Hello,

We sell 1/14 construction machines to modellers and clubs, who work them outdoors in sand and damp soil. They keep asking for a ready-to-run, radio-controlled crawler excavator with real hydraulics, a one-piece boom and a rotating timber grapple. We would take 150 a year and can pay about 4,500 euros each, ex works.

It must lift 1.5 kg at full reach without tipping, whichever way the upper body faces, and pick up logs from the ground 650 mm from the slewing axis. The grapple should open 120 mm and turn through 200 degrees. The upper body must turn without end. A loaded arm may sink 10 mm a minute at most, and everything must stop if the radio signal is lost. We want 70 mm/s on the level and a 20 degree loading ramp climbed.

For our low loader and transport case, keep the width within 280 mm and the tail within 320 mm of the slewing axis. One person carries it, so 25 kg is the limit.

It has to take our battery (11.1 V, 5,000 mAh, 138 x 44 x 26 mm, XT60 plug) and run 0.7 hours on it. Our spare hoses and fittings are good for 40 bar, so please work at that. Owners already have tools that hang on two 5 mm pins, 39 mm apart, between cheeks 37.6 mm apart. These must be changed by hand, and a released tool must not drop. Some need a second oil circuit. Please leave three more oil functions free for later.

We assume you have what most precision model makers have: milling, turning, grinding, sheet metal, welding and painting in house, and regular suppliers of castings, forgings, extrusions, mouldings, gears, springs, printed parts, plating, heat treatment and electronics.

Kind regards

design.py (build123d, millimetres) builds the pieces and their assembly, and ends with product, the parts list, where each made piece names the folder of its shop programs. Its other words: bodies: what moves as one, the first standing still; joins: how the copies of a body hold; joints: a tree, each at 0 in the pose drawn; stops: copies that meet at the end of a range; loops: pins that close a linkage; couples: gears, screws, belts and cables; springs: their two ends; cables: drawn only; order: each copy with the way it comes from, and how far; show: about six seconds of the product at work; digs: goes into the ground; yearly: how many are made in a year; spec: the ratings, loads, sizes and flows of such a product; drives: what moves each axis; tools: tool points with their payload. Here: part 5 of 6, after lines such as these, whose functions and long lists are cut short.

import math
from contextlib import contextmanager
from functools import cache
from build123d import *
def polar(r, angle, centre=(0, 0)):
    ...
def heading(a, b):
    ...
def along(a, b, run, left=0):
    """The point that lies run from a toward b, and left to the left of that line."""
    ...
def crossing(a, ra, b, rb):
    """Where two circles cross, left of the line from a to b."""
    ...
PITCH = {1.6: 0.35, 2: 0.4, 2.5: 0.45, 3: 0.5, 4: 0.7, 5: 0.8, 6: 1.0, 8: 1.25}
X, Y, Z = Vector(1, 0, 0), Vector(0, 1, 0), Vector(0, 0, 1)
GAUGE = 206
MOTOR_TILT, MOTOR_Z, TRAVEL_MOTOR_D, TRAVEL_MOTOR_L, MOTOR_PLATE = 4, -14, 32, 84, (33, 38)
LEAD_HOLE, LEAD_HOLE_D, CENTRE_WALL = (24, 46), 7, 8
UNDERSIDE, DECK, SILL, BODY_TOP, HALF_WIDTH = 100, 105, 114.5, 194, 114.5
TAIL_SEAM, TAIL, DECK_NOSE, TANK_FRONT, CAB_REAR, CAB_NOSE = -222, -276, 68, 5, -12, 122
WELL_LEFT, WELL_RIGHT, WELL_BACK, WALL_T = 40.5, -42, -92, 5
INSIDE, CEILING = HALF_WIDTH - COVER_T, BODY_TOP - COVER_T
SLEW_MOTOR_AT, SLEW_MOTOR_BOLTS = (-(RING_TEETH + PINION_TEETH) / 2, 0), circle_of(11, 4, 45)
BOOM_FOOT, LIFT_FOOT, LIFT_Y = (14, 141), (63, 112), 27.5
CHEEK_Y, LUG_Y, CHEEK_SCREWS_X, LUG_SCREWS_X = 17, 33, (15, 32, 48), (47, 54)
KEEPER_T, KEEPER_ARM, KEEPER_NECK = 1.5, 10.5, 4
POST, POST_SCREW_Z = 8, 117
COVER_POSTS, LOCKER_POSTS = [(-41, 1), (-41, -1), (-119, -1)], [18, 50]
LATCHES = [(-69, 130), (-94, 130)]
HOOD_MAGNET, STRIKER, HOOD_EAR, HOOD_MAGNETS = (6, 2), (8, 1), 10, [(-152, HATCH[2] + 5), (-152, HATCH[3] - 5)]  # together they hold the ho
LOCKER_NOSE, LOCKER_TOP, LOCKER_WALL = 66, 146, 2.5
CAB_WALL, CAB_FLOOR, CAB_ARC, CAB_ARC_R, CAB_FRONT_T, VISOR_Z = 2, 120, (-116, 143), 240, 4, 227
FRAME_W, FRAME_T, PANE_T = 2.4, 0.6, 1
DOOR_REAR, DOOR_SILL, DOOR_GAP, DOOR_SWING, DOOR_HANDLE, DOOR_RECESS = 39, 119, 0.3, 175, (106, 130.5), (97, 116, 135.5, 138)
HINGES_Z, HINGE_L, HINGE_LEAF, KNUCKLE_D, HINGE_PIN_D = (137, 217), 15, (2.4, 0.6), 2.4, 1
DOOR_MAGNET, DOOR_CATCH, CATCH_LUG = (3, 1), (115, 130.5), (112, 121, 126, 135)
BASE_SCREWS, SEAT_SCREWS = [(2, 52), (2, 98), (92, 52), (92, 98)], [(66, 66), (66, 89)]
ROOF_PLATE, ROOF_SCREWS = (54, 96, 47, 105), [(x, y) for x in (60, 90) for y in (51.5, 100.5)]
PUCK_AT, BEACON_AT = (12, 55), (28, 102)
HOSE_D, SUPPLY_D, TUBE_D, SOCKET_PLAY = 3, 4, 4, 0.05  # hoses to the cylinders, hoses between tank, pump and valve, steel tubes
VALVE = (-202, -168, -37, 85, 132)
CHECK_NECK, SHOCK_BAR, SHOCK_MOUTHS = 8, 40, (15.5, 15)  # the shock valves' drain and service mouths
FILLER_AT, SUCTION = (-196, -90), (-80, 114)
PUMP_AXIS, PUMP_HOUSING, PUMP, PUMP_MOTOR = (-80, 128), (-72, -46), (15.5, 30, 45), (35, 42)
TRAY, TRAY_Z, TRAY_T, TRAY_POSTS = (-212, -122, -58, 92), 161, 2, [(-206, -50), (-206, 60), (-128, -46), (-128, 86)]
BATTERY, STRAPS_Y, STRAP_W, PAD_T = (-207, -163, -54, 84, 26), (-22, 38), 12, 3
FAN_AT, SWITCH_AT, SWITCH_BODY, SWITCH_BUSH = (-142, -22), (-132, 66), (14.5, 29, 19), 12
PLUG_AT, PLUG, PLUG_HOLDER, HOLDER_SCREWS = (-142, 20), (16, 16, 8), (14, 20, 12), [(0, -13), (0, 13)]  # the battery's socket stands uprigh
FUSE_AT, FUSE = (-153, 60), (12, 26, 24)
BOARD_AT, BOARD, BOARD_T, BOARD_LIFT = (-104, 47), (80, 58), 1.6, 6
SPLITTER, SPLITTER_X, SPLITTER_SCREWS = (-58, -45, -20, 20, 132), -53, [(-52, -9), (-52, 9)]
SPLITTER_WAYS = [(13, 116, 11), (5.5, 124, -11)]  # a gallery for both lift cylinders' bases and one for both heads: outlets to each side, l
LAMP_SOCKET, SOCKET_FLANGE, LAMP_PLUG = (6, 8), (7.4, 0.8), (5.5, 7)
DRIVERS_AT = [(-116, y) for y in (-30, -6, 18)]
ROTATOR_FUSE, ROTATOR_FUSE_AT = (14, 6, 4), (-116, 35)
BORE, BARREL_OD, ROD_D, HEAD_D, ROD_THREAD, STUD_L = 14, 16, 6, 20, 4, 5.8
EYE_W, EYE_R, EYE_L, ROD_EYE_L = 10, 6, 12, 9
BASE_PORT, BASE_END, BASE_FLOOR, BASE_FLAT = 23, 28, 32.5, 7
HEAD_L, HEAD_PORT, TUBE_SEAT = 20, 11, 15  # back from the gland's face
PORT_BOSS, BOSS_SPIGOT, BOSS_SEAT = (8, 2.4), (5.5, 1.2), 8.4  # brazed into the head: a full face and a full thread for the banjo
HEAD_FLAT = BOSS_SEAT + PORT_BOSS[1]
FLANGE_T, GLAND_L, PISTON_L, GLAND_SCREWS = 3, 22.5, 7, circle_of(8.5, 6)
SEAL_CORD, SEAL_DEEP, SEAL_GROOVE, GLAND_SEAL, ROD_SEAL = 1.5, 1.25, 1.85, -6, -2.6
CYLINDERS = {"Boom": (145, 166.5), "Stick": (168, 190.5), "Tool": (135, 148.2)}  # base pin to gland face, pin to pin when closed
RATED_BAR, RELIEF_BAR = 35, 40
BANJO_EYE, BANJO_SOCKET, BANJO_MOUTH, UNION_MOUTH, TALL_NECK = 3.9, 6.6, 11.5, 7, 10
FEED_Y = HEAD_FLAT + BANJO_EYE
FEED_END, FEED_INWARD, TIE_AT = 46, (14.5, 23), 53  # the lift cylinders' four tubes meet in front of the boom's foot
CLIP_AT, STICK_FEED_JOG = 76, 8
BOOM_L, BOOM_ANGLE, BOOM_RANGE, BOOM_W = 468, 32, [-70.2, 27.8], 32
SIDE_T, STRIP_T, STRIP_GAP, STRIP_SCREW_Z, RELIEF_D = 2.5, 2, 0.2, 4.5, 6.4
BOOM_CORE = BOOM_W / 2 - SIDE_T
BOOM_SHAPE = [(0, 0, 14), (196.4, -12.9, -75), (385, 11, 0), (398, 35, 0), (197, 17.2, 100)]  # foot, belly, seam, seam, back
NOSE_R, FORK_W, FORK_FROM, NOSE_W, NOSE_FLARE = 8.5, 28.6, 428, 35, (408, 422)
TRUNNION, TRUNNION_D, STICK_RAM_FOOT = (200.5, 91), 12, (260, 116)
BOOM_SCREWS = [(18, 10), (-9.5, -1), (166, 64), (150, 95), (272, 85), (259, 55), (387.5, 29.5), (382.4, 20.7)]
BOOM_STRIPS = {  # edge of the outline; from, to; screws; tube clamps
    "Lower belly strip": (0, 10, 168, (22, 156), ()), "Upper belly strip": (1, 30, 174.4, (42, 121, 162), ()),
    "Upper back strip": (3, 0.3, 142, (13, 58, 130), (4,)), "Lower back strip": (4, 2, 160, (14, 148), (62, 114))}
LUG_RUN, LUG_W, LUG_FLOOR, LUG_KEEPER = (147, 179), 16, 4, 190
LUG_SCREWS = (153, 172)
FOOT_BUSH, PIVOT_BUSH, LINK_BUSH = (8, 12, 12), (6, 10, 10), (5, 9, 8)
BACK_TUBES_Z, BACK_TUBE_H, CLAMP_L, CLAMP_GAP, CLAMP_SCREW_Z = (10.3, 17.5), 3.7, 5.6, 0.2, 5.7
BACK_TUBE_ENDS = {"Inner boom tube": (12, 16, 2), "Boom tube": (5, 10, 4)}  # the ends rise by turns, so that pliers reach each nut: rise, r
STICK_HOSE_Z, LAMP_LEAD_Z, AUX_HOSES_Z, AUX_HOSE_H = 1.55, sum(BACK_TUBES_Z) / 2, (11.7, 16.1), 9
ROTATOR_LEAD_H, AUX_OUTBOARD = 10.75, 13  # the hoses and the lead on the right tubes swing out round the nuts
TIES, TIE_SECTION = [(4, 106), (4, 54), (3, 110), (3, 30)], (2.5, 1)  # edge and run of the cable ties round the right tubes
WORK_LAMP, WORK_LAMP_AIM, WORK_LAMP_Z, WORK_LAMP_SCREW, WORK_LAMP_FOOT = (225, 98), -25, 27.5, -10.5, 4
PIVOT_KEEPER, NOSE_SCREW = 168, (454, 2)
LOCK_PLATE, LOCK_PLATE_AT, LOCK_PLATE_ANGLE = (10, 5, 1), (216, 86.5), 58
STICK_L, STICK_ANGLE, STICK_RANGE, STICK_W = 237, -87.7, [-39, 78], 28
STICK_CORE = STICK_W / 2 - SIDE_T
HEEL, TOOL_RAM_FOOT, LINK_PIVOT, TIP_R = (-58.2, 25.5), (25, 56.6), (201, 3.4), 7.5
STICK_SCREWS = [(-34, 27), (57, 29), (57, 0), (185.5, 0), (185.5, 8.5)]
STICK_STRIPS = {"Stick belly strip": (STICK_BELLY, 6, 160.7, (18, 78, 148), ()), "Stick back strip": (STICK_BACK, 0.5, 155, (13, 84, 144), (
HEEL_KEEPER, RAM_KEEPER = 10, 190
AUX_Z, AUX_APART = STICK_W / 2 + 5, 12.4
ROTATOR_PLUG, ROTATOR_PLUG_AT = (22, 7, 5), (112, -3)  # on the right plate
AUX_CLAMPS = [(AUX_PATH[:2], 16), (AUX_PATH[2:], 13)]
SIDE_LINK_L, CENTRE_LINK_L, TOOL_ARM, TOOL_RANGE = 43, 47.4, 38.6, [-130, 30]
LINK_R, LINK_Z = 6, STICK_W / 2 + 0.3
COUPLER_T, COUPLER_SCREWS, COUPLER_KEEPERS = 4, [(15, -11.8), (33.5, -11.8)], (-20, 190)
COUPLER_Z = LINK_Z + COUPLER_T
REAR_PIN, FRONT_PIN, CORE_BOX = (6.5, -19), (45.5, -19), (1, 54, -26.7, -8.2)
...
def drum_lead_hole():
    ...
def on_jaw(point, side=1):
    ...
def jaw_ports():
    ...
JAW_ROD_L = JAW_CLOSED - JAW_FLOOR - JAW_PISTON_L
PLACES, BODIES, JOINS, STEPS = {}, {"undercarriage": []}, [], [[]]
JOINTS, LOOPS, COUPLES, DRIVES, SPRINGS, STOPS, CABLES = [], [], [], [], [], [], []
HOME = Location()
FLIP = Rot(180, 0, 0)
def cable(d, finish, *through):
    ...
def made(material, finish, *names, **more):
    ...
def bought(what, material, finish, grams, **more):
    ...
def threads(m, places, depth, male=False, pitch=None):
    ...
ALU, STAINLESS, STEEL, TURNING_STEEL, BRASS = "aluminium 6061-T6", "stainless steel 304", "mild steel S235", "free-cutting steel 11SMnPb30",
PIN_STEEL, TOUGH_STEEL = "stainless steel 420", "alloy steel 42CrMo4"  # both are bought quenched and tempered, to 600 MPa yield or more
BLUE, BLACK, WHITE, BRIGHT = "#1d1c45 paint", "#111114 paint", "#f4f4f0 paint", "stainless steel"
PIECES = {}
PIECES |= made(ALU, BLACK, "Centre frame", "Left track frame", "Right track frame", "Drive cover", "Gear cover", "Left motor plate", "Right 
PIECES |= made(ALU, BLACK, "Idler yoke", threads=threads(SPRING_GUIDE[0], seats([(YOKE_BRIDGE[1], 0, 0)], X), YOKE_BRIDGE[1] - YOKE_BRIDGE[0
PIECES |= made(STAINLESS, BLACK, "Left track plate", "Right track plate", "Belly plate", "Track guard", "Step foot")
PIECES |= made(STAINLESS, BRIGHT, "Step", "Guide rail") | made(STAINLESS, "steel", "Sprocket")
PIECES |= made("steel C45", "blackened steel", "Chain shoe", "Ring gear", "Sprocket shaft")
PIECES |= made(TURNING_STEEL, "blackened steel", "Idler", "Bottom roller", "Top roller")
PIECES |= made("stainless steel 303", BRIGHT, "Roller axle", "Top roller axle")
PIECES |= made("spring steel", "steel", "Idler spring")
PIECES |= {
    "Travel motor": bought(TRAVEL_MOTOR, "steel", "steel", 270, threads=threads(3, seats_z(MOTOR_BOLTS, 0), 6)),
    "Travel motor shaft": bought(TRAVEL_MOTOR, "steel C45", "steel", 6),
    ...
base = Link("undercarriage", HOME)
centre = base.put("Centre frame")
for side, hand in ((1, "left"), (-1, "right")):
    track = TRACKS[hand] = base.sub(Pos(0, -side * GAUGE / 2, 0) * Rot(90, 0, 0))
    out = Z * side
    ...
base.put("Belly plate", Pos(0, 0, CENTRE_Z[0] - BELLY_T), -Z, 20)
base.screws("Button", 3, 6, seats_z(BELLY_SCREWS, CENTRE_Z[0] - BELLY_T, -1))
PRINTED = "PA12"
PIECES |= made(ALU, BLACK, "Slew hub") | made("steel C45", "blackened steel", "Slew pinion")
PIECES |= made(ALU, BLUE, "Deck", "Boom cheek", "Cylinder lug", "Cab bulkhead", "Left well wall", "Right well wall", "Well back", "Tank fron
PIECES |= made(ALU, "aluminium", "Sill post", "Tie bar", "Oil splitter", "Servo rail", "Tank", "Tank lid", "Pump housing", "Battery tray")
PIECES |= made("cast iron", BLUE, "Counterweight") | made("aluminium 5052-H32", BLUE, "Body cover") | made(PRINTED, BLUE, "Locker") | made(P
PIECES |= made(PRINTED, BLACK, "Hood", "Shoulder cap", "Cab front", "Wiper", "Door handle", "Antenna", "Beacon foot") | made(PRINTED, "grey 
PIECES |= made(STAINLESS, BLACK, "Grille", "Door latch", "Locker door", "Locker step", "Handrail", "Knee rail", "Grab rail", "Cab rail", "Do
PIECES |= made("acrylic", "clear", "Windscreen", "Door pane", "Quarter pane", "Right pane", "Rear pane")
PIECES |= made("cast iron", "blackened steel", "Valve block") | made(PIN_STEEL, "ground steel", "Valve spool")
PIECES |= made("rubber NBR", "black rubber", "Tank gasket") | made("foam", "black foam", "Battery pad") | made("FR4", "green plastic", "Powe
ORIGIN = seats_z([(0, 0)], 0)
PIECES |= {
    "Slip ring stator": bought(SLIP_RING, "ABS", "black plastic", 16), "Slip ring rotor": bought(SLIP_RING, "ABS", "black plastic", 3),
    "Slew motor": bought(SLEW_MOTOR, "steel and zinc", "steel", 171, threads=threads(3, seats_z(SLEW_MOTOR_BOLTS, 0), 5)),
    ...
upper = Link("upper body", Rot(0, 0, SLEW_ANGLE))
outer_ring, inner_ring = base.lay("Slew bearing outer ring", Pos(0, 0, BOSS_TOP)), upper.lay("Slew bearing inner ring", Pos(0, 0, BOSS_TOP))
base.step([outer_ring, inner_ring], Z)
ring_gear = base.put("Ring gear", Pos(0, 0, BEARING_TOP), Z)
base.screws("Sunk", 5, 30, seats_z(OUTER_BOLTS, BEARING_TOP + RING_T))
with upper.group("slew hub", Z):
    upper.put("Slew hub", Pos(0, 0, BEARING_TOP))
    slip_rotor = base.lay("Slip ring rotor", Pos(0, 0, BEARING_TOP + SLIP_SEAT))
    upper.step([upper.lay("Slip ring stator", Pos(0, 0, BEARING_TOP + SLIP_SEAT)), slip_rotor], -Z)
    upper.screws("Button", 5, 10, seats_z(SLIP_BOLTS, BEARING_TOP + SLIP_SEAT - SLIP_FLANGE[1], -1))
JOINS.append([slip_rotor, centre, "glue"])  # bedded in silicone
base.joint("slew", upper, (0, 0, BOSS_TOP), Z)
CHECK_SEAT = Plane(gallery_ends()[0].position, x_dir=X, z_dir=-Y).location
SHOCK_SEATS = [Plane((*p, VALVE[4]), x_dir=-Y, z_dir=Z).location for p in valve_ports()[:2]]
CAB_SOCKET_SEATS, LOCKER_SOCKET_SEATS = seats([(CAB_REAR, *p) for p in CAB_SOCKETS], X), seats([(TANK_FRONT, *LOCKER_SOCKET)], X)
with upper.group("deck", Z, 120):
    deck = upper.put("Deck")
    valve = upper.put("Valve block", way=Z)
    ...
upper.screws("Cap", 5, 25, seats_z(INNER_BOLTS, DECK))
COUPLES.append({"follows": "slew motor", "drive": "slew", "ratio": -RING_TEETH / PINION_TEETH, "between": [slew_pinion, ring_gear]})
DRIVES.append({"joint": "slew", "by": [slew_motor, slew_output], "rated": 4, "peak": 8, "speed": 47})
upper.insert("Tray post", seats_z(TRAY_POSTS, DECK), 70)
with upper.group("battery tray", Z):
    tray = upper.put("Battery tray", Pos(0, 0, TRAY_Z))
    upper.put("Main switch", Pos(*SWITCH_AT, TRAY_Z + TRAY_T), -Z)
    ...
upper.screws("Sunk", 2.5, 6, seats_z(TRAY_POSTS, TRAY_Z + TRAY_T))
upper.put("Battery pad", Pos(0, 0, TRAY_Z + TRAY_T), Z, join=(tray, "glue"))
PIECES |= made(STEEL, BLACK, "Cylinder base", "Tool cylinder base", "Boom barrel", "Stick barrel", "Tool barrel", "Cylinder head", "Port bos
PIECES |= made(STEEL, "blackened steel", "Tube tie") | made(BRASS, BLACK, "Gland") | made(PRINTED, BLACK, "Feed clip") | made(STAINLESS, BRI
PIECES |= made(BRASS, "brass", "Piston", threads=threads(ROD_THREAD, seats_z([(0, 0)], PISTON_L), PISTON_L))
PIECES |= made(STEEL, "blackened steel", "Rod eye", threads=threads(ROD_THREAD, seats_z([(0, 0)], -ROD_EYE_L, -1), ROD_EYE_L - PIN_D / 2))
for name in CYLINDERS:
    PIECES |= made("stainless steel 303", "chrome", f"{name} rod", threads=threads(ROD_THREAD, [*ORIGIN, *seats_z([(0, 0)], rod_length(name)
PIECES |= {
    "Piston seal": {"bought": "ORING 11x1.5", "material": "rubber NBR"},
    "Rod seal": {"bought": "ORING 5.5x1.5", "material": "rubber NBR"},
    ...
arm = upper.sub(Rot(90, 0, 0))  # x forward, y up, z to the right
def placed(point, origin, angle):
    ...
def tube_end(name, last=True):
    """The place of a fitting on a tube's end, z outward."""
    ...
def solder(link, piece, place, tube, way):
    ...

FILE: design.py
def cylinder(name, title, foot, eye, z=0, pins=Z, base="Cylinder base", turn=0):
    """Builds a cylinder between two points of the arm; gives its barrel, its rod and what works in it."""
    face, length = CYLINDERS[name][0], math.dist(foot, eye)
    case = arm.sub(Plane((*foot, z), x_dir=pins, z_dir=Vector(*eye) - Vector(*foot)).location, f"{title} barrel")
    ram, head = case.sub(Pos(0, 0, length - ROD_EYE_L - rod_length(name)), f"{title} rod"), case.sub(Pos(0, 0, face) * Rot(0, 0, turn))
    with case.group(f"{title} barrel"):
        tube = case.put(f"{name} barrel", Pos(0, 0, BASE_END))
        floor = case.put(base, way=-Z, travel=12, join=(tube, "braze"))
        collar = head.put("Cylinder head", way=Z, travel=12, join=(tube, "braze"))
        head.insert("Port boss", seats([(0, BOSS_SEAT, -HEAD_PORT)], Y), 8, (collar, "braze"))
    with case.group(f"{title} ram", Z, face):
        with head.group(f"{title} gland"):
            gland = head.put("Gland")
            head.put("Piston seal", Pos(0, 0, GLAND_SEAL), in_place="opened")
            head.put("Rod seal", Pos(0, 0, ROD_SEAL), in_place="opened")
        bar = ram.put(f"{name} rod", way=Z, travel=face + 20)
        plunger = ram.put("Piston", Pos(0, 0, -PISTON_L), -Z, 12, (bar, "glue"))  # anaerobic sealant locks the thread and shuts it to oil
        ram.put("Piston seal", Pos(0, 0, -PISTON_L / 2), in_place="opened")
        ram.put("Rod eye", Pos(0, 0, rod_length(name) + ROD_EYE_L), Z, 12, (bar, "glue"))
    head.screws("Cap", 1.6, 6, seats_z(GLAND_SCREWS, 0))
    return case, ram, (tube, plunger, floor, gland, BORE, CYLINDERS[name][1], face - GLAND_L - BASE_FLOOR - PISTON_L)


def hang(on, case, ram, pushes, length, works, speed):
    """The joints of a cylinder that stands on one link and pushes another; its piston's travel ends that link's range."""
    title, (tube, plunger, floor, gland, bore_d, closed, stroke) = case.body.removesuffix(" barrel"), works
    travel, area = [round(closed - length, 2), round(closed + stroke - length, 2)], math.pi * bore_d ** 2 / 4
    JOINTS.append({"name": f"{title} swing", "type": "hinge", "on": on.body, "moves": case.body, "at": case.at(0, 0, 0), "axis": case.way(X)})
    case.joint(f"{title} stroke", ram, (0, 0, 0), Z, "slide", range=travel)
    STOPS.extend({"joint": f"{title} stroke", "at": at, "between": [plunger, stop]} for at, stop in zip(travel, (floor, gland)))
    # The force is that of the push; the pull is less by the rod's area
    DRIVES.append({"joint": f"{title} stroke", "by": [tube, plunger], "rated": round(area * RATED_BAR / 10), "peak": round(area * RELIEF_BAR / 10), "speed": speed})
    LOOPS.append({"between": [ram.body, pushes.body], "at": case.at(0, 0, length), "axis": case.way(X)})


def oil_lock(works):
    return [works[1], works[0]]


def on_port(seat, z, nut, way=Y):
    return Plane(way * seat + Z * z, x_dir=nut, z_dir=way).location


def pin_in(link, piece, at, z, toward, screw=4):
    """A pin with its keeper, put in from the side on which z lies, and the keeper's screw."""
    out = Z * math.copysign(1, z)
    seat = link.sub(Plane((*at, z), x_dir=Vector(*polar(1, toward)), z_dir=out).location)
    with seat.group(f"{piece.lower()} {len(PLACES.get(piece, [])) + 1}", Z, 50):
        pin = seat.put(piece)
        seat.put("Keeper", way=Z, travel=8, join=(pin, "solder"))
    seat.screws("Sunk", 2, screw, seats_z([(KEEPER_ARM, 0)], KEEPER_T))


def cap_pin(link, points, half, washer="Washer M3", screw="Bright button"):
    """Washers and screws on both ends of tapped pins."""
    for side in (-1, 1):
        link.insert(washer, seats_z(points, side * half, side), 8)
        link.screws(screw, 3, 6, seats_z(points, side * (half + 0.5), side))


# ---- Boom, with its two lift cylinders
PIECES |= made(STAINLESS, BLUE, "Left boom plate", "Right boom plate", *BOOM_STRIPS) | made(STAINLESS, BLACK, "Lock plate") | made(ALU, BLUE, "Boom foot", "Boom knee", "Boom nose", "Ram lug") | made(ALU, "aluminium", "Boom rib")
PIECES |= made(PIN_STEEL, BRIGHT, "Foot pin", "Lift pin", "Lug pin", "Pivot pin") | made(TOUGH_STEEL, "blackened steel", "Trunnion")
PIECES |= made(PRINTED, BLACK, "Boom tube clamp", "Work lamp housing")
PIECES |= {
    "Foot bush": bought("oil-filled bronze bush 8 x 12 x 12", "sintered bronze", "bronze", 5),
    "Foot shim": bought("shim 8 x 14 x 0.9", "steel", "steel", 0.7),
    "Cable tie": bought("cable tie 2.5 x 100", "PA6", "black plastic", 0.2, flexible=True),
    "Washer M3": {"bought": "ISO7089 M3", "finish": BRIGHT},
}
boom = arm.sub(Pos(*BOOM_FOOT) * Rot(0, 0, BOOM_ANGLE), "boom")
LIFT_EYE, RAM_FOOT, STICK_PIVOT = (placed(p, BOOM_FOOT, BOOM_ANGLE) for p in (TRUNNION, STICK_RAM_FOOT, (BOOM_L, 0)))


def bushed(link, block_name, half, *bushes):
    """A block with bushes (piece, sizes, place) pressed in from both sides."""
    with link.group(block_name.lower(), Z, 40):
        name = link.put(block_name)
        for piece, sizes, at in bushes:
            link.insert(piece, side_seats([at], half - sizes[2]), 16, (name, "press"))
    return name


def close_girder(link, name, half, screws, strips):
    link.put(f"Right {name} plate", Pos(0, 0, half), Z, 30)
    link.screws("Sunk", 2.5, 6, side_seats(screws, half + SIDE_T))
    for piece, (edge, _, _, runs, _) in strips:
        link.insert(piece, [on_edge(edge, 0)], 12)
        link.screws("Sunk", 2, 6, pairs_on(edge, runs))


def guard_place(side, inward):
    return Plane((-side * inward, FEED_Y, FEED_END - 6.9), x_dir=-Z, z_dir=-X).location


LIFT_RAMS, WORK_LAMPS = {}, []
with arm.group("boom", Y, 80):
    boom.put("Left boom plate", Pos(0, 0, -BOOM_CORE))
    bushed(boom, "Boom foot", BOOM_CORE, ("Foot bush", FOOT_BUSH, (0, 0)))
    with boom.group("boom knee", Z):
        knee = boom.put("Boom knee")
        boom.put("Trunnion", Pos(*TRUNNION), Z, join=(knee, "press"))
    boom.put("Boom rib", way=Z, travel=40)
    boom.put("Boom nose", way=Z, travel=40)
    close_girder(boom, "boom", BOOM_CORE, BOOM_SCREWS, zip(BOOM_STRIPS, boom_strips()))
    boom.screws("Cap", 2, 3, seats_z([NOSE_SCREW], -NOSE_W / 2, -1))
    boom.insert("Ram lug", [on_edge(boom_edge(3), 0)])
    boom.screws("Sunk", 3, 10, [on_edge(boom_edge(3), run, high=LUG_FLOOR) for run in LUG_SCREWS])
    stations = [(edge, run) for edge, *_, runs in boom_strips() for run in runs] + [(knee_top(), 1)]
    boom.insert("Boom tube clamp", [on_edge(*s) for s in stations], 10)
    for z in (k * z for k in (-1, 1) for z in BACK_TUBES_Z):
        line = boom.sub(Pos(0, 0, z))
        with boom.group(f"boom tube {z:g}", Y, 40):
            tube = line.put(back_tube_at(z))
            line.insert("Tube union", [tube_end(back_tube_at(z), last) for last in (False, True)], 12, (tube, "solder"))
    for station in stations:
        top = boom.sub(on_edge(*station, high=2 * BACK_TUBE_H))
        top.put("Boom tube clamp", FLIP, Z, 10)
        top.screws("Sunk", 2, 10, seats_z([(0, k * CLAMP_SCREW_Z) for k in (-1, 1)], 0))
    boom.put("Cable tie", [on_edge(boom_edge(k), run) for k, run in TIES], join=(tube, "tie"), in_place="tied")
    for side in (-1, 1):
        stand = boom.sub(Plane((*WORK_LAMP, side * BOOM_W / 2), x_dir=Vector(*polar(1, WORK_LAMP_AIM)), z_dir=Z * side).location)
        housing = stand.put("Work lamp housing", way=Z, travel=20)
        stand.screws("Cap", 2, 6, seats_z([(WORK_LAMP_SCREW, 0)], WORK_LAMP_FOOT))
        stand.insert("LED lamp", [Plane((-2, 0, WORK_LAMP_Z - BOOM_W / 2), x_dir=Z, z_dir=X).location], 12, (housing, "glue"))
        WORK_LAMPS.append(stand)
        lock = boom.sub(Plane((*LOCK_PLATE_AT, side * BOOM_W / 2), x_dir=Vector(*polar(1, LOCK_PLATE_ANGLE)), z_dir=Z * side).location)
        lock.put("Lock plate", way=Z, travel=10)
        lock.screws("Cap", 2, 3, seats_z([(0, 0)], LOCK_PLATE[2]))
    for side, hand in ((-1, "left"), (1, "right")):
        title = f"{hand} lift"
        with arm.group(f"{title} cylinder", Z * side, 50):
            case, ram, works = LIFT_RAMS[side] = cylinder("Boom", title, LIFT_FOOT, LIFT_EYE, side * LIFT_Y)
            plane = case.sub(Plane((0, FEED_Y, 0), x_dir=Z, z_dir=Y * -side).location)  # x along the cylinder, y inward
            with case.group(f"{title} tubes", Y, 20):
                tie = plane.put("Tube tie", Plane((TIE_AT, 0, 0), x_dir=Y, z_dir=X).location)
                for piece, fitting, place in (("Lift base tube", "Long banjo", on_port(BASE_FLAT, BASE_PORT, Z)), ("Lift head tube", "Banjo", on_port(HEAD_FLAT, CYLINDERS["Boom"][0] - HEAD_PORT, -Z))):
                    tube = plane.put(piece, way=X, travel=16, join=(tie, "solder"))
                    solder(case, fitting, place, tube, Z if fitting == "Banjo" else -Z)
                    solder(case, "Guarded union", guard_place(side, TUBES[piece][-1][1]), tube, -Z)
    cap_pin(boom, [TRUNNION], LIFT_Y + EYE_W / 2 + 0.1)
boom.put("Foot shim", side_seats([(0, 0)], BOOM_W / 2 + 0.05), Y, 30)
pin_in(arm, "Foot pin", BOOM_FOOT, -CHEEK_Y - WALL_T, FOOT_KEEPER, 6)
arm.joint("boom", boom, (*BOOM_FOOT, 0), Z, range=BOOM_RANGE, holds_by=oil_lock(works))
STOPS += [{"joint": "boom", "at": at, "between": [works[1], stop]} for at, stop in zip(BOOM_RANGE, works[2:4])]
for side, (case, ram, works) in LIFT_RAMS.items():
    pin_in(arm, "Lift pin", LIFT_FOOT, side * (LUG_Y + WALL_T), LIFT_KEEPER, 6)
    hang(upper, case, ram, boom, math.dist(LIFT_FOOT, LIFT_EYE), works, 32)

# ---- Stick, linkage, coupler and grapple are built on the bench
PIECES |= made(STAINLESS, BLUE, "Left stick plate", "Right stick plate", *STICK_STRIPS) | made(ALU, BLUE, "Stick head", "Stick tip") | made(ALU, "aluminium", "Stick rib", "Rotator drum")
PIECES |= made(PIN_STEEL, BRIGHT, "Stick pin", "Link pin", "Coupler pin") | made(TURNING_STEEL, "blackened steel", "Eye spacer", "Jaw spacer", "Bracket spacer")
PIECES |= made(STAINLESS, BLACK, "Side link", "Left coupler cheek", "Right coupler cheek", "Timing link") | made(STEEL, BLACK, "Grapple frame", "Tine", "Blade", "Jaw lever")
PIECES |= made("aluminium 7075-T6", BLACK, "Centre link", "Coupler core", "Head bracket", "Rotator collar", "Drive plate", "Jaw barrel") | made(PRINTED, BLACK, "Stick tube clamp") | made(BRASS, "brass", "Jaw gland")
PIECES |= made(TOUGH_STEEL, "blackened steel", "Lever pin", "Cross bar", "Jaw pin") | made("phosphor bronze", "bronze", "Clutch disc")
PIECES |= made(TOUGH_STEEL, "blackened steel", "Latch wedge", threads=threads(LATCH_M, wedge_thread(), WEDGE_NUT[1] - WEDGE_NUT[0]))
PIECES |= made(TOUGH_STEEL, "blackened steel", "Latch screw", threads=threads(LATCH_M, seats_z([(0, 0)], LATCH_THREAD - LATCH_L), LATCH_THREAD, True))
PIECES |= made(BRASS, "brass", "Jaw piston", threads=threads(3, seats_z([(0, 0)], JAW_PISTON_L), JAW_PISTON_L))
PIECES |= made("stainless steel 303", "chrome", "Jaw rod", threads=threads(3, ORIGIN, JAW_PISTON_L - 0.2, True))
ROTATOR_UNIT = "sealed crossed roller bearing 20 x 36 x 8 with one-piece rings, static 2.4 kN and 33 N m"
MICRO_MOTOR = "micro metal gear motor of 12 x 10, 1000:1, 6 V 0.3 A, 15 rpm, 0.2 N m"
PIECES |= {
    "Pivot bush": bought("oil-filled bronze bush 6 x 10 x 10", "sintered bronze", "bronze", 3.4),
    "Link bush": bought("oil-filled bronze bush 5 x 9 x 8", "sintered bronze", "bronze", 2.4),
    "Bracket pin": {"bought": "ISO2338 5x45"},
    "Tommy bar": {"bought": "ISO2338 2x16", "finish": "blackened steel"},
    "Latch dowel": {"bought": "ISO2338 2x16"},
    "Barrel pin": {"bought": "ISO2338 3x18"},
    "Rotator outer ring": bought(ROTATOR_UNIT, "bearing steel", "steel", 23.6), "Rotator inner ring": bought(ROTATOR_UNIT, "bearing steel", "steel", 16.4),
    "Snap ring": bought("flat wire snap ring for a 36 mm bore, 0.8 thick", "spring steel", "blackened steel", 1.2, flexible=True),
    "Clutch spring": bought("soft disc spring 16 x 8.2 x 0.4, 0.9 high when free, 154 N when fitted", "spring steel", "blackened steel", 0.47, flexible=True),
    "Black washer M3": {"bought": "ISO7089 M3", "finish": "blackened steel"},
    "Retaining ring": bought("spiral retaining ring for a 20 mm shaft, 1.2 thick", "spring steel", "blackened steel", 1, flexible=True),
    "Rotator motor": bought(MICRO_MOTOR, "steel", "steel", 10, threads=threads(1.6, seats_z(MICRO_SCREWS, 0, -1), 2.6)),
    "Rotator motor shaft": bought(MICRO_MOTOR, "steel C45", "steel", 0.6),
    "Small cable bush": bought("rubber cable bush for a 4 mm hole", "rubber EPDM", "black rubber", 0.1),
    "Jaw piston seal": {"bought": "ORING 8x1", "material": "rubber NBR"},
    "Jaw gland seal": {"bought": "ORING 8.5x1", "material": "rubber NBR"},
    "Rotator plug": bought("latching two-pin plug and socket, 3 A", "PA6", "black plastic", 1),
    "Jaw rod seal": {"bought": "ORING 4.6x1", "material": "rubber NBR"},
}
HEEL_EYE, TOOL_FOOT, LINK_FOOT, TOOL_PIVOT = (placed(p, STICK_PIVOT, STICK_ANGLE) for p in (HEEL, TOOL_RAM_FOOT, LINK_PIVOT, (STICK_L, 0)))
TOOL_PIN = polar(TOOL_ARM, 0, TOOL_PIVOT)
KNUCKLE = crossing(LINK_FOOT, SIDE_LINK_L, TOOL_PIN, CENTRE_LINK_L)
stick = arm.sub(Pos(*STICK_PIVOT) * Rot(0, 0, STICK_ANGLE), "stick")
coupler = arm.sub(Pos(*TOOL_PIVOT), "coupler")
links = arm.sub(Pos(*LINK_FOOT) * Rot(0, 0, heading(LINK_FOOT, KNUCKLE)), "side links")
centre_link = arm.sub(Pos(*TOOL_PIN) * Rot(0, 0, heading(TOOL_PIN, KNUCKLE)), "centre link")
drum = coupler.sub(rotator_frame())
rotor = drum.sub(Rot(0, 0, ROTATOR_ANGLE), "grapple")
grapple = rotor.sub(Plane((0, 0, 0), x_dir=Y, z_dir=X).location)
JAWS = {side: grapple.sub(Pos(*on_jaw((0, 0), side)) * Rot(0, 90 - 90 * side, 0), f"{hand} jaw") for side, hand in ((1, "left"), (-1, "right"))}
timing = grapple.sub(Pos(*on_jaw(TIMING_PIN)) * Rot(0, 0, heading(on_jaw(TIMING_PIN), on_jaw(LEVER_PIN, -1))), "timing link")
JAW_SPAN = 2 * on_jaw(LEVER_PIN)[0]
jaw_case = grapple.sub(Plane((*on_jaw(LEVER_PIN), 0), x_dir=Z, z_dir=-X).location, "jaw barrel")
jaw_ram, jaw_head = jaw_case.sub(Pos(0, 0, JAW_SPAN - JAW_ROD_L), "jaw rod"), jaw_case.sub(Pos(0, 0, JAW_FACE))
JAW_BANJOS = [Plane(p.position, x_dir=nut, z_dir=Plane(p).z_dir).location for p, nut in zip(jaw_ports(), (Vector(4, 0, -1), -Z))]


def build_grapple():
    with grapple.group("grapple frame"):
        frame = grapple.put("Grapple frame")
        with rotor.group("rotator", Z, 30):
            housing = drum.put("Rotator drum")
            drum.insert("Small cable bush", drum_lead_hole(), 10, (housing, "glue"))
            motor, shaft = drum.lay("Rotator motor", Pos(0, 0, MICRO_FACE)), rotor.lay("Rotator motor shaft", Pos(0, 0, MICRO_FACE))
            drum.step([motor, shaft], Z, 40)
            drum.screws("Cap", 1.6, 4, seats_z(MICRO_SCREWS, SPINDLE_END, -1))
            with rotor.group("rotator collar", -Z, 20):
                collar = rotor.put("Rotator collar")
                outer, inner = rotor.lay("Rotator outer ring", Pos(0, 0, RING_GROOVE)), drum.lay("Rotator inner ring", Pos(0, 0, RING_GROOVE))
                rotor.step([outer, inner], Z, 15)
                rotor.put("Snap ring", Pos(0, 0, BEARING_FACE + 0.05), in_place="opened")
            JOINS.extend([[outer, collar, "press"], [inner, housing, "press"]])
            drum.put("Retaining ring", Pos(0, 0, RING_GROOVE - 1.25), in_place="opened")
        under = GRAPPLE_TOP - GRAPPLE_T
        rotor.put("Clutch disc", way=-Z, travel=40)
        rotor.put("Clutch spring", Pos(0, 0, under - CLUTCH_T - CLUTCH_SPRING[3] + 0.015), -Z, 40)
        rotor.put("Drive plate", Pos(0, 0, under - DRIVE_PLATE_T), -Z, 40)
        rotor.screws("Sunk", 2.5, 8, seats_z(COLLAR_SCREWS, under - DRIVE_PLATE_T, -1))
    STOPS.extend({"joint": "rotator", "at": k * ROTATOR_SWING - ROTATOR_ANGLE, "between": [frame, housing]} for k in (-1, 1))
    with grapple.group("jaw drive", -Y, 50):
        with jaw_case.group("jaw cylinder"):
            body = jaw_case.put("Jaw barrel")
            with jaw_case.group("jaw ram", Z, 50):
                with jaw_head.group("jaw gland"):
                    gland = jaw_head.put("Jaw gland")
                    jaw_head.put("Jaw gland seal", Pos(0, 0, -2.3), in_place="opened")
                    jaw_head.put("Jaw rod seal", Pos(0, 0, 0.5), in_place="opened")
                bar = jaw_ram.put("Jaw rod", way=Z, travel=60)
                ram = jaw_ram.put("Jaw piston", Pos(0, 0, -JAW_PISTON_L), -Z, 10, (bar, "glue"))  # anaerobic sealant in the thread
                jaw_ram.put("Jaw piston seal", Pos(0, 0, -JAW_PISTON_L / 2), in_place="opened")
            jaw_head.screws("Cap", 1.6, 5, seats_z(JAW_GLAND_SCREWS, JAW_GLAND[1]))
            jaw_case.insert("Hose banjo", JAW_BANJOS, 10)
        levers = {}
        for side, jaw in JAWS.items():
            with jaw.group(f"{jaw.body} levers", X, 25):
                bar = jaw.put("Cross bar", Pos(*CROSS_BAR))
                levers[side] = [jaw.put("Jaw lever", Pos(0, 0, k * (LEVER_Z + GRAPPLE_T / 2) - GRAPPLE_T / 2), Z * k, 30, (bar, "press")) for k in (-1, 1)]
                tines = [jaw.put("Tine", Pos(0, 0, k * (TINE_Z + TINE_T / 2) - TINE_T / 2), Z * k, 10, (bar, "press")) for k in (-1, 1)]  # the pivot is reamed in line after welding
                blade = jaw.put("Blade", Plane((*BLADE_AT, 0), x_dir=Vector(*polar(1, BLADE_ANGLE)), z_dir=Vector(*polar(1, BLADE_ANGLE + 90))).location, -Y, 20)
                JOINS.extend([tine, blade, "weld"] for tine in tines)  # TIG fillets
        JAWS[1].put("Barrel pin", Pos(*LEVER_PIN, -LEVER_Z - GRAPPLE_T), Z, 25, (levers[1][0], "press"))
        timing.put("Timing link", Pos(0, 0, -LEVER_Z - 2 * GRAPPLE_T - 0.15), -Z, 10)
        JAWS[1].put("Lever pin", Pos(*TIMING_PIN), -Z, 25, (levers[1][0], "press"))
        JAWS[-1].put("Lever pin", Pos(*LEVER_PIN) * FLIP, Z, 25, (levers[-1][0], "press"))
    for side, jaw in JAWS.items():
        jaw.put("Jaw spacer", side_seats([(0, 0)], GRAPPLE_HALF + 0.3), Y, 12)
        jaw.put("Jaw pin", way=Z, travel=60)
        cap_pin(jaw, [(0, 0), CROSS_BAR], TINE_Z + TINE_T, "Black washer M3", "Button")
    bracket = coupler.put("Head bracket", way=Y, travel=20)
    drum.screws("Sunk", 2.5, 8, seats_z(DRUM_SCREWS, BRACKET_FLOOR[1] - BRACKET_FLOOR[0]))
    coupler.put("Bracket spacer", side_seats([REAR_PIN, FRONT_PIN], LINK_Z + 0.15), Y, 20)
    coupler.put("Bracket pin", [Pos(*p, -BRACKET_PIN_L / 2) for p in (REAR_PIN, FRONT_PIN)], Z, 50, (bracket, "press"))
    DRIVES.append({"joint": "rotator", "by": [motor, shaft], "rated": 0.2, "peak": 0.5, "speed": 90})
    return frame, (body, ram, body, gland, JAW_BORE, JAW_CLOSED, JAW_FACE + JAW_GLAND[0] - JAW_FLOOR - JAW_PISTON_L)


def space_eye(at):
    stick.put("Eye spacer", side_seats([at], EYE_W / 2 + 0.1), Vector(-1, 1, 0) if at == HEEL else Y, 40)


with stick.group("stick", Vector(1, 1, 0), 90):
    stick.put("Left stick plate", Pos(0, 0, -STICK_CORE))
    bushed(stick, "Stick head", STICK_CORE, ("Pivot bush", PIVOT_BUSH, (0, 0)))
    stick.put("Stick rib", way=Z, travel=30)
    bushed(stick, "Stick tip", STICK_W / 2, ("Link bush", LINK_BUSH, LINK_PIVOT), ("Link bush", LINK_BUSH, (STICK_L, 0)))
    close_girder(stick, "stick", STICK_CORE, STICK_SCREWS, STICK_STRIPS.items())
    stick.screws("Cap", 2, 3, seats_z(STICK_KEEPERS, -STICK_W / 2, -1))  # they blank the spare holes for the keepers
    stick.put("Rotator plug", Pos(*ROTATOR_PLUG_AT, STICK_W / 2), Z, 20, ("Right stick plate-1", "glue"))  # the socket is on foam tape; the plug comes off with the grapple
    for side in (-1, 1):
        stations = [Plane((*p, side * STICK_W / 2), x_dir=Vector(*polar(1, heading(*leg))), z_dir=Z * side).location for p, (leg, _) in zip(aux_clamp_screws(), AUX_CLAMPS)]
        stick.insert("Stick tube clamp", stations, 10)
        line = stick.sub(Pos(0, 0, side * AUX_Z))
        for piece in ("Outer stick tube", "Inner stick tube"):
            with line.group(f"{piece.lower()} {side}", Z * side, 20):
                tube = line.put(piece)
                line.insert("Tube union", [tube_end(piece, False)], 12, (tube, "solder"))
                line.insert("Quick coupling", [tube_end(piece)], 12, (tube, "solder"))
        tops = [p * Pos(0, 0, 2 * AUX_Z - STICK_W) for p in stations]
        stick.put("Stick tube clamp", [p * FLIP for p in tops], Z * side, 10)
        stick.screws("Sunk", 2, 12, tops)
    wedge, latch = coupler.sub(body="latch wedge"), coupler.sub(latch_seat()[0] * Rot(0, 0, 35), "latch screw")
    with coupler.group("coupler", -Y, 30):
        core = coupler.put("Coupler core")
        for side, hand in ((-1, "Left"), (1, "Right")):
            coupler.put(f"{hand} coupler cheek", Pos(0, 0, side * LINK_Z), Z * side, 10)
        coupler.screws("Sunk", 3, 10, side_seats(COUPLER_SCREWS, COUPLER_Z))
        hook = Vector(*polar(9, 180 - REAR_SLOT_ANGLE))
        with coupler.group("grapple", path=[hook, Y * -40], turn={"at": coupler.at(*REAR_PIN, 0), "axis": coupler.way(Z), "angle": -35}):
            grapple_frame, jaw_works = build_grapple()
        latch_wedge = wedge.put("Latch wedge", path=[X * -WEDGE_TRAVEL, Y * 25])
        with latch.group("latch", Z, 35):
            latch_screw = latch.put("Latch screw")
            latch.insert("Tommy bar", seats([(-TOMMY[1] / 2, 0, LATCH_HEAD[1] - 2.5)], X), 15, (latch_screw, "press"))
        coupler.insert("Latch dowel", [latch_dowel_seat()[0] * Pos(0, 0, -TOMMY[1])], 20, (core, "press"))
    centre_link.put("Centre link", way=X, travel=30)
    for at, toward in zip(((0, 0), (TOOL_ARM, 0)), COUPLER_KEEPERS):
        pin_in(coupler, "Coupler pin", at, -COUPLER_Z, toward, 5)
    with stick.group("tool cylinder", Y, 40):
        tool_case, tool_ram, tool_works = cylinder("Tool", "tool", TOOL_FOOT, KNUCKLE, base="Tool cylinder base", turn=-90)
        tool_case.put("Tall banjo", on_port(BASE_FLAT, BASE_PORT, Z, -X), -X, 12)
        with tool_case.group("tool feed", X, 15):
            tube = tool_case.put("Tool feed tube", Plane((FEED_Y, 0, 0), x_dir=Z, z_dir=X).location)
            solder(tool_case, "Banjo", on_port(HEAD_FLAT, CYLINDERS["Tool"][0] - HEAD_PORT, -Z, X), tube, Z)
            solder(tool_case, "Double banjo", on_port(BASE_FLAT, BASE_PORT, Z, X), tube, -Z)
    space_eye(TOOL_RAM_FOOT)
    pin_in(stick, "Stick pin", TOOL_RAM_FOOT, STICK_W / 2, RAM_KEEPER)
    links.put("Link pin", [HOME, Pos(SIDE_LINK_L, 0)], Z, 40)
    for side in (-1, 1):
        links.put("Side link", Pos(0, 0, side * (LINK_Z + SIDE_T / 2) - SIDE_T / 2), Z * side, 10)
    cap_pin(links, [(0, 0), (SIDE_LINK_L, 0)], LINK_Z + SIDE_T)
coupler.joint("latch", wedge, (WEDGE_NUT[0], LATCH_Y, 0), X, "slide", range=[-WEDGE_TRAVEL, 0], holds_by=[latch_screw, latch_wedge])
coupler.joint("latch screw", latch, (NOSE_BOSS[0], LATCH_Y, 0), X, range=[0, round(360 * WEDGE_TRAVEL / PITCH[LATCH_M])])
COUPLES.append({"follows": "latch", "drive": "latch screw", "ratio": -PITCH[LATCH_M] / 360, "between": [latch_wedge, latch_screw]})
STOPS += [{"joint": "latch", "at": 0, "between": [latch_wedge, "Bracket pin-2"]}, {"joint": "latch", "at": -WEDGE_TRAVEL, "between": [latch_wedge, core]}]
pin_in(boom, "Pivot pin", (BOOM_L, 0), NOSE_W / 2, PIVOT_KEEPER)
with boom.group("stick cylinder", Y, 50):
    stick_case, stick_ram, stick_works = cylinder("Stick", "stick", RAM_FOOT, HEEL_EYE, pins=-Z)
    stick_case.put("Feed clip", Pos(0, 0, CLIP_AT), -Z, CLIP_AT + 15, (stick_works[0], "glue"))
    stick_case.put("Long hose banjo", on_port(BASE_FLAT, BASE_PORT, -Z), Y, 12)
    stick_feed = stick_case.sub(Plane((0, FEED_Y, 0), x_dir=Z, z_dir=-Y).location)
    with stick_case.group("stick feed", Y, 15):
        tube = stick_feed.put("Stick feed tube")
        solder(stick_case, "Banjo", on_port(HEAD_FLAT, CYLINDERS["Stick"][0] - HEAD_PORT, -Z), tube, Z)
        solder(stick_feed, "Tube union", tube_end("Stick feed tube"), tube, -X)
space_eye(HEEL)
pin_in(boom, "Lug pin", STICK_RAM_FOOT, -LUG_W / 2, LUG_KEEPER)
pin_in(stick, "Stick pin", HEEL, STICK_W / 2, HEEL_KEEPER)

boom.joint("stick", stick, (BOOM_L, 0, 0), Z, range=STICK_RANGE, holds_by=oil_lock(stick_works))
hang(boom, stick_case, stick_ram, stick, math.dist(RAM_FOOT, HEEL_EYE), stick_works, 45)
stick.joint("tool", coupler, (STICK_L, 0, 0), Z, range=TOOL_RANGE, holds_by=oil_lock(tool_works))
stick.joint("side links", links, (*LINK_PIVOT, 0), Z)
coupler.joint("centre link", centre_link, (TOOL_ARM, 0, 0), Z)
links.loop(centre_link, (SIDE_LINK_L, 0, 0), Z)
hang(stick, tool_case, tool_ram, links, math.dist(TOOL_FOOT, KNUCKLE), tool_works, 40)
drum.joint("rotator", rotor, (0, 0, 0), Z, range=[k * ROTATOR_SWING - ROTATOR_ANGLE for k in (-1, 1)])
grapple.joint("jaws", JAWS[1], (*JAW_PIVOT, 0), Z, range=JAW_RANGE, holds_by=oil_lock(jaw_works))
grapple.joint("right jaw", JAWS[-1], (*on_jaw((0, 0), -1), 0), Z)
JAWS[1].joint("timing link", timing, (*TIMING_PIN, 0), Z)
JAWS[-1].loop(timing, (*LEVER_PIN, 0), Z)
hang(JAWS[1], jaw_case, jaw_ram, JAWS[-1], JAW_SPAN, jaw_works, 20)

# ---- Covers and cab go on last
def on_side(y):
    return SIDE.offset(-y).location


def glaze(link, window, side, y, wall):
    with link.group(f"{window.lower()} window", Y * side, 10):
        frame = link.put(f"{window} frame", on_side(y + FRAME_T * (side > 0)))
        link.put(f"{window} pane", on_side(y + PANE_T * (side < 0)), -Y * side, join=(frame, "glue"))
    JOINS.append([frame, wall, "glue"])


def door_magnet(link, side, holder):
    return link.insert("Door magnet", [catch_seat(side)[0] * Pos(0, 0, -DOOR_MAGNET[1])], 6, (holder, "glue"))[0]


def lamp(link, place, housing):
    return link.insert("LED lamp", [place], 12, (housing, "glue"))[0]


with upper.group("body cover", Z, 110):
    cover = upper.put("Body cover")
    upper.put("Shoulder cap", way=Vector(0, -1, -1), travel=20, join=(cover, "glue"))
    for side in (-1, 1):
        upper.put("Grille", on_side(side * (INSIDE - 0.3) + 0.3), -Y * side, join=(cover, "glue"))
        upper.put("Door latch", [on_side(side * (HALF_WIDTH + 0.4) + 0.4) * Pos(*p) for p in LATCHES], Y * side, join=(cover, "glue"))
    upper.put("Grab rail", way=Z, join=(cover, "glue"))
    strikers = upper.insert("Striker disc", seats_z(HOOD_MAGNETS, BODY_TOP), 10, (cover, "glue"))
upper.screws("Cap", 2, 6, cover_screws())
battery = upper.put("Battery", Pos(0, 0, TRAY_Z + TRAY_T + PAD_T), Z)
upper.put("Battery strap", [Pos(0, y, TRAY_Z + TRAY_T) for y in STRAPS_Y], join=(battery, "tie"), in_place="tied")
upper.put("Battery plug", Pos(*PLUG_AT, TRAY_Z + TRAY_T + PLUG_SEAT), Z, 12)
with upper.group("hood", Z):
    hood = upper.put("Hood", join=(cover, "rests"))
    hood_magnets = upper.insert("Hood magnet", seats_z(HOOD_MAGNETS, BODY_TOP + STRIKER[1] + HOOD_MAGNET[1], -1), 10, (hood, "glue"))
JOINS += [[*pair, "magnet"] for pair in zip(hood_magnets, strikers)]
upper.insert("Lamp plug", [p * Pos(0, 0, SOCKET_FLANGE[1]) for p in LOCKER_SOCKET_SEATS], 10)
with upper.group("locker", path=[Y * -8, Z * 110]):  # the handrail's upper end only sticks in the body cover
    locker = upper.put("Locker")
    upper.put("Locker door", FRONT.offset(LOCKER_NOSE - 0.6).location, X, join=(locker, "glue"))
    upper.put("Locker step", Pos(LOCKER_NOSE, 0, LOCKER_STEP[2]), X, join=(locker, "glue"))
    lamp(upper, FRONT.offset(LOCKER_NOSE - 1.5).location * Pos(*LOCKER_LAMP), locker)
    with upper.group("handrail", -Y):
        handrail = upper.put("Handrail")
        upper.put("Knee rail", way=-Y, join=(handrail, "weld"))  # resistance-welded at the crossings
    JOINS.append([handrail, locker, "glue"])
upper.screws("Cap", 2, 8, seats([(x, -HALF_WIDTH, POST_SCREW_Z) for x in LOCKER_POSTS], -Y))
cab_base = upper.put("Cab base", way=Y, travel=90)
upper.screws("Sunk", 3, 20, seats_z(BASE_SCREWS, CAB_FLOOR))
lamp(upper, FRONT.offset(CAB_NOSE - 2).location * Pos(*CAB_LAMP), cab_base)
upper.insert("Lamp plug", [p * Pos(0, 0, SOCKET_FLANGE[1]) for p in CAB_SOCKET_SEATS], 10)
upper.put("Seat", way=Z)
upper.screws("Cap", 2, 6, seats_z(SEAT_SCREWS, CAB_FLOOR + 1.5))
door, DOOR_AXIS = upper.sub(body="cab door"), (DOOR_REAR, HALF_WIDTH + KNUCKLE_D / 2)
with upper.group("cab", Z, 130):
    cab = upper.put("Cab shell")
    with upper.group("cab front", X):
        cab_front = upper.put("Cab front")
        windscreen = upper.put("Windscreen", way=-X, join=(cab_front, "glue"))
        JOINS.append([upper.put("Wiper", way=X, join=(cab_front, "glue")), windscreen, "glue"])
        catch = door_magnet(upper, 1, cab_front)
    JOINS.append([cab_front, cab, "glue"])
    glaze(upper, "Quarter", 1, HALF_WIDTH, cab)
    glaze(upper, "Right", -1, WELL_LEFT, cab)
    upper.insert("Rear pane", [rear_wall().offset(-PANE_T).location], join=(cab, "glue"))
    with door.group("door", Y, 20):
        door_panel = door.put("Cab door")
        glaze(door, "Door", 1, HALF_WIDTH, door_panel)
        door.insert("Door handle", [Plane((DOOR_HANDLE[0], HALF_WIDTH, DOOR_HANDLE[1]), x_dir=-X, z_dir=Y).location], join=(door_panel, "glue"))
        keep = door_magnet(door, -1, door_panel)
    for z in HINGES_Z:
        halves = [upper.lay("Door hinge", Pos(*DOOR_AXIS, z)), door.lay("Door hinge leaf", Pos(*DOOR_AXIS, z))]
        upper.step(halves, Y, 10)
        JOINS += [[half, wall, "glue"] for half, wall in zip(halves, (cab, door_panel))]
    upper.put("Cab rail", way=Y, join=(cab, "glue"))
    upper.insert("Roof plate", [on_roof(ROOF_SCREWS[0][0], 0)])
    upper.screws("Tapping", 2.2, 6.5, [on_roof(*p) * Pos(0, 0, 0.8) for p in ROOF_SCREWS])
    upper.insert("Antenna", [on_roof(*PUCK_AT)], join=(cab, "glue"))
    beacon_foot = upper.insert("Beacon foot", [on_roof(*BEACON_AT)], join=(cab, "glue"))[0]
    upper.insert("Beacon", [on_roof(*BEACON_AT) * Pos(0, 0, 3.5)], join=(beacon_foot, "glue"))
    for y in VISOR_LAMPS:
        lamp(upper, VISOR_FACE.offset(-2).location * Pos(y, 4.2), cab)
upper.screws("Cap", 2, 6, cab_screws())
upper.joint("cab door", door, (*DOOR_AXIS, HINGES_Z[0]), Z, range=[0, DOOR_SWING], holds_by=[keep, catch])

# ================================================================ Hoses and leads
def end(link, at, way, place=HOME):
    """Where a line leaves a fitting or a terminal."""
    return link.sub(place).point(at, way)


def via(link, *points):
    return [[link.body, link.at(*p), None] for p in points]


def line(d, finish, start, *rest):
    """A hose or lead from one end to another; between them it follows its points."""
    *middle, (body, at, way) = rest
    stops = [start, *middle, [body, at, [-c for c in way]]]
    for before, here, after in zip(stops, stops[1:], stops[2:]):
        here[2] = here[2] or [round(c, 4) for c in (Vector(after[1]) - Vector(before[1])).normalized()]
    cable(d, finish, *stops)


def hose(*stops, d=HOSE_D):
    line(d, "black rubber", *stops)


def leads(d, start, middle, finish, spread=Z):
    """Wires side by side, from each of the terminals start to each of finish."""
    for k, (a, b) in enumerate(zip(start, finish)):
        shift = Vector(upper.way(spread)) * (d * (k - (len(start) - 1) / 2))
        line(d, "red plastic" if k == 0 and d > LAMP_LEAD_D else "black plastic", a, *[[body, [round(c, 3) for c in Vector(at) + shift], way] for body, at, way in middle], b)


def row(link, at, way, step, count=2):
    return [end(link, Vector(at) + Vector(step) * (k - (count - 1) / 2), way) for k in range(count)]


def on_board(at, step):
    return [end(upper, (BOARD_AT[0] + at[0] + k * step[0], BOARD_AT[1] + at[1] + k * step[1], DECK + BOARD_LIFT + BOARD_T), Z) for k in (0, 1)]


def terminal(name):
    return on_board(TERMINALS[name], TERMINAL_STEP[name])


def lamp_pins(name):
    return on_board((LAMP_HEADER[0], LAMP_HEADER[1] - LAMP_PITCH * LAMPS.index(name)), (LAMP_PITCH, 0))


def banjo_mouth(link, place, neck=0):
    return end(link, (BANJO_MOUTH, 0, neck + BANJO_EYE), X, place)


def nipple_mouth(place):
    return end(upper, (0, 0, 10), Z, place)


def union_mouth(link, tube, z=0, last=True, run=UNION_MOUTH):
    return end(link, (0, 0, run), Z, Pos(0, 0, z) * tube_end(tube, last))


def boom_mouth(z, last=True):
    return union_mouth(boom, back_tube_at(z), z, last)


def from_valve(port, y, z):
    """A service hose under the battery tray and through a window of the well's back."""
    x0, y0 = valve_ports()[port]
    mouth, high = (SHOCK_MOUTHS[1], 157.5) if port < len(SHOCK_SEATS) else (10, 157.5 - 4 * (port % 2))
    return [end(upper, (x0, y0, VALVE[4] + mouth), Z), upper.point((x0 + high - VALVE[4] - mouth, y0, high), X), upper.point((-150, y0, high), X), upper.point((WELL_BACK - 8, y, z), X)]


def on_boom(k, z, high, *runs):
    """Points over an edge of the boom's back, toward its nose."""
    a, b = boom_edge(k)
    return [boom.point((*along(a, b, run, -high), z), Vector(*a) - Vector(*b)) for run in runs]


def up_boom(z, high=BACK_TUBE_H):
    """Through the clamps of the lower back, and the one on the knee."""
    x, y, r = BOOM_SHAPE[4]
    return [*on_boom(4, z, high, 104 if high > BACK_TUBE_H else 135, 0), boom.point((x + CLAMP_L / 2, y + r + high, z), X)]


def over_right_tubes(z, high):
    """Through the cable ties, and outboard of the nuts at both ends."""
    return [*on_boom(4, z + AUX_OUTBOARD, high, 153, 130), *up_boom(z, high), *on_boom(3, z, high, 165, 27), *on_boom(3, z + AUX_OUTBOARD, high, -2, -30)]


def on_stick(*points):
    """Points of the arm's frame that move with the stick."""
    return via(arm.sub(body="stick"), *points)


def in_well(y, end_y, z, high=BACK_TUBE_H, arch=0, bight=0):
    """An arch that is drawn flat as the boom falls."""
    return via(upper, (-56, y, z + WELL_ARCH + arch), (-12 - high, end_y, 146 + high - bight))


# Oil: tank, strainer, pump, valve bank and back
hose(nipple_mouth(tank_ports()[0]), end(upper, (PUMP_HOUSING[0] - PUMP[0] - 10, *SUCTION), -X), d=SUPPLY_D)
hose(banjo_mouth(pump_side, Plane(PUMP_PRESSURE, x_dir=-Z, z_dir=Y).location), *via(upper, (-110, -64, 140), (-135, -57, 118), (-165, -50, 112)), banjo_mouth(upper, CHECK_SEAT, CHECK_NECK), d=SUPPLY_D)
hose(nipple_mouth(gallery_ends()[1]), nipple_mouth(tank_ports()[1]), d=SUPPLY_D)
for seat, drain in zip(SHOCK_SEATS, tank_drains()):
    hose(end(upper, (SHOCK_MOUTHS[0], 0, BANJO_EYE), X, seat), nipple_mouth(drain))
# Lift cylinders
for port, inlet, side in zip((7, 6), splitter_inlets(), (1, -1)):
    hose(*from_valve(port, side * 20, 160), *via(upper, (-72, side * 20, 165)), nipple_mouth(inlet))
for side, (case, _, _) in LIFT_RAMS.items():
    for inward, (outlet, level, _) in zip(FEED_INWARD, SPLITTER_WAYS):
        y, (before, tip) = -side * (LIFT_Y - inward), guard_path()[1:]
        hose(end(upper, (SPLITTER[1] + 10, -side * outlet, level), X), upper.point((-10, y, 130), X), upper.point((20, y, 112.5), X), *via(upper, (46, y, 111)), end(case, (*tip, 0), Vector(*polar(1, heading(before, tip))), guard_place(side, inward)))
# Stick cylinder
for port, side, *rest in ((4, -1, *via(boom, (240, 129, -1)), banjo_mouth(stick_case, on_port(BASE_FLAT, BASE_PORT, -Z), FEED_Y - BASE_FLAT - BANJO_EYE)),
                          (5, 1, *via(boom, (240, 130, 6), (268, 127, STICK_FEED_JOG + 0.5)), union_mouth(stick_feed, "Stick feed tube"))):
    hose(*from_valve(port, -side * 24, 151), *in_well(-side * 20, -side * 3, 151), *on_boom(4, side * STICK_HOSE_Z, BACK_TUBE_H, 153), *up_boom(side * STICK_HOSE_Z), *rest)
# The boom's four tubes: the tool cylinder on the right, the jaws on the left
for port, z, y in ((0, BACK_TUBES_Z[1], -29), (1, BACK_TUBES_Z[0], -20), (8, -BACK_TUBES_Z[0], 20), (9, -BACK_TUBES_Z[1], 29)):
    hose(*from_valve(port, y, 144), *in_well(y, -z, 144, BACK_TUBE_H + BACK_TUBE_ENDS[back_tube_at(z)][0], *WELL_SLACK[back_tube_at(z)]), boom_mouth(z, False))
hose(boom_mouth(BACK_TUBES_Z[0]), *via(arm.sub(body="boom"), (384, 407, -3)), *on_stick((405, 392, -26), (424, 352, -30), (437, 325, -30), (453, 313, -27)),
     banjo_mouth(tool_case, on_port(BASE_FLAT, BASE_PORT, Z, -X), TALL_NECK))
hose(boom_mouth(BACK_TUBES_Z[1]), *on_stick((403, 388, 29), (424, 352, 31), (437, 325, 31), (453, 313, 27)), banjo_mouth(tool_case, on_port(BASE_FLAT, BASE_PORT, Z, X), FEED_Y - BASE_FLAT - BANJO_EYE + 8.4))
hose(boom_mouth(-BACK_TUBES_Z[0]), *via(arm.sub(body="boom"), (393, 405, -20)), *on_stick((415, 385, -24)), union_mouth(stick, "Outer stick tube", -AUX_Z, False))
hose(boom_mouth(-BACK_TUBES_Z[1]), *via(arm.sub(body="boom"), (392, 399, -28)), *on_stick((414, 376, -32)), union_mouth(stick, "Inner stick tube", -AUX_Z, False))
# Second auxiliary pair, to the spare couplings on the stick's right side
for port, z, tube, bow in ((2, AUX_HOSES_Z[0], "Outer stick tube", (412, 384, 28)), (3, AUX_HOSES_Z[1], "Inner stick tube", (409, 375, 36))):
    hose(*from_valve(port, -22 - z, 151), *in_well(-20 - z, -z - AUX_OUTBOARD, 151, AUX_HOSE_H), *over_right_tubes(z, AUX_HOSE_H),
         *via(arm.sub(body="boom"), (390, 402, z + AUX_OUTBOARD + 4)), *on_stick(bow), union_mouth(stick, tube, AUX_Z, False))
# Loops round the coupler to the grapple
on_coupler = arm.sub(body="coupler")
hose(union_mouth(stick, "Inner stick tube", -AUX_Z, run=22), *on_stick((367, 208, -14), (351, 184, 3), (368, 160, 30)), *via(on_coupler, (446, 149, 52), (482, 147, 47), (501, 137, 24), (500, 113, -4)),
     *via(arm.sub(body="grapple"), (492, 96, -24)), banjo_mouth(jaw_case, JAW_BANJOS[0]))
hose(union_mouth(stick, "Outer stick tube", -AUX_Z, run=22), *on_stick((367, 190, -14), (346, 152, 0), (348, 115, 17), (389, 96, 36)), *via(on_coupler, (432, 128, 42), (462, 147, 36), (487, 138, 16), (488, 116, -10)),
     *via(grapple, (33, -22, 21), (36, -35, 14), (23, -41.7, 12.6)), banjo_mouth(jaw_case, JAW_BANJOS[1]))
# Battery, plug, main fuse, switch and board
ON_TRAY, PLUG_TOP = TRAY_Z + TRAY_T + 7, TRAY_Z + TRAY_T + PLUG_SEAT + PLUG[1] / 2
poles, switch_tags = row(upper, (-178, BATTERY[3], 178), Y, X * -7), row(upper, (*SWITCH_AT, TRAY_Z - SWITCH_BODY[2]), -Z, Y * 16)
plug_tags, socket_tags = row(upper, (*PLUG_AT, PLUG_TOP), Z, Y * -7.2), row(upper, (PLUG_AT[0], PLUG_AT[1] + PLUG_HOLDER[1] / 2, ON_TRAY), Y, X * 7.2)
fuse_ends = [end(upper, (FUSE_AT[0], FUSE_AT[1] + k * FUSE[1] / 2, ON_TRAY), Y * k) for k in (-1, 1)]
line(POWER_D, "red plastic", poles[0], upper.point((-159, 98, 178), X), upper.point((-144, 84, 180), -Y), upper.point((-143, 34, 200), -Y), plug_tags[0])
line(POWER_D, "black plastic", poles[1], upper.point((-161, 103, 179), X), upper.point((-140.5, 84, 182), -Y), upper.point((-140, 30, 204.5), -Y), plug_tags[1])
line(POWER_D, "red plastic", socket_tags[0], fuse_ends[0])
line(POWER_D, "red plastic", fuse_ends[1], upper.point((-142, 84, ON_TRAY), X), upper.point((-122, 84, ON_TRAY - 1), X), upper.point((-110, 80, 152), -Z), upper.point((-122, 74, 131), -X), switch_tags[1])
line(POWER_D, "red plastic", switch_tags[0], upper.point((-122, 58, 131), X), *via(upper, (-106, 76, 133), (-98, 89, 132)), terminal("battery")[0])
line(POWER_D, "black plastic", socket_tags[1], upper.point((-128, 42, ON_TRAY), X), *via(upper, (-113, 48, 167), (-105, 66, 158), (-96, 83, 138)), terminal("battery")[1])
# Speed controllers and their motors
LEFT_ESC, RIGHT_ESC, SLEW_ESC = (Vector(*p, DECK + 7) for p in (DRIVERS_AT[1], DRIVERS_AT[0], DRIVERS_AT[2]))
leads(POWER_D, terminal("pump"), via(upper, (-103, 68, 130), (-106, 0, 133), (-104, -46, 137), (-88, -53, 165)), row(upper, (-67.5, -52, 172), -X, Z * 6))
leads(POWER_D, row(upper, (-34, -52, 159), -Z, X * 3, 3), via(upper, (-38, -58, 149)), row(upper, (-42.5, -67.7, 140.3), (0, 1, 1), (0, 2, -2), 3), X)
for name, esc in (("left track", LEFT_ESC), ("right track", RIGHT_ESC), ("slew", SLEW_ESC)):
    leads(MOTOR_D, terminal(name), via(upper, (-99, 56, 126), (-112, 42, 124), (-122, esc.Y + 12, 122)), row(upper, esc - X * 11, Z, X * 2))
for side, hand, esc in ((1, "left", LEFT_ESC), (-1, "right", RIGHT_ESC)):
    leads(MOTOR_D, row(upper, esc + X * 11, Z, Y * 2, 3), via(upper, (-103, side * 14 + esc.Y / 3, 119), (-94, side * 24, 116), (-54, side * 26, 113), (-24, side * 20, 115), (-8, side * 7, 115)),
          row(upper, (0, side * 3, UNDERSIDE + 6), Z, X * 2, 3))
    y = -side * (GAUGE / 2 + MOTOR_Z)
    tail = on_motor_line(MOTOR_PLATE[1] + TRAVEL_MOTOR_L)
    leads(MOTOR_D, row(base, (0, -side * 1.5, UNDERSIDE - 34), -Z, X * 1.5, 3), via(base, (3, -side * 12, 52), (20, -side * 47, LEAD_HOLE[1]), (LEAD_HOLE[0], -side * 65, LEAD_HOLE[1]), (LEAD_HOLE[0], -side * 75, LEAD_HOLE[1])),
          row(base, (tail[0], y, tail[1]), -X, Z * 2, 3))
leads(MOTOR_D, row(upper, SLEW_ESC + X * 11, Z, Y * 2), via(upper, (-104, 33, 150), (-101, 30, 176), (-91, 24, 183), (-78, 9, 185)), row(upper, (*SLEW_MOTOR_AT, DECK + 71), Z, X * 12), X)
rotator_tags = [Vector(ROTATOR_PLUG_AT[0] + k * ROTATOR_PLUG[0] / 2, ROTATOR_PLUG_AT[1], (STICK_W + ROTATOR_PLUG[2]) / 2) for k in (-1, 1)]
fuse_in, fuse_out = (Vector(*ROTATOR_FUSE_AT, DECK + ROTATOR_FUSE[2]) + X * k * 5 for k in (-1, 1))
leads(MOTOR_D, row(upper, SLEW_ESC + (-5, -3, 0), Z, X * 2), [], row(upper, fuse_in, Z, X * 2), X)  # the fuse lies in the red core
line(ROTATOR_CABLE_D, "black rubber", end(upper, fuse_out, Z), *via(upper, (-107, 18, 130), (-106, -18, 132), (-96, -36, 138)), *in_well(-36, -LAMP_LEAD_Z - AUX_OUTBOARD, 144, ROTATOR_LEAD_H),
     *over_right_tubes(LAMP_LEAD_Z, ROTATOR_LEAD_H), *via(arm.sub(body="boom"), (392, 405, 32)), *on_stick((416, 378, 38), (403, 338, 24)), end(stick, rotator_tags[0], -X))
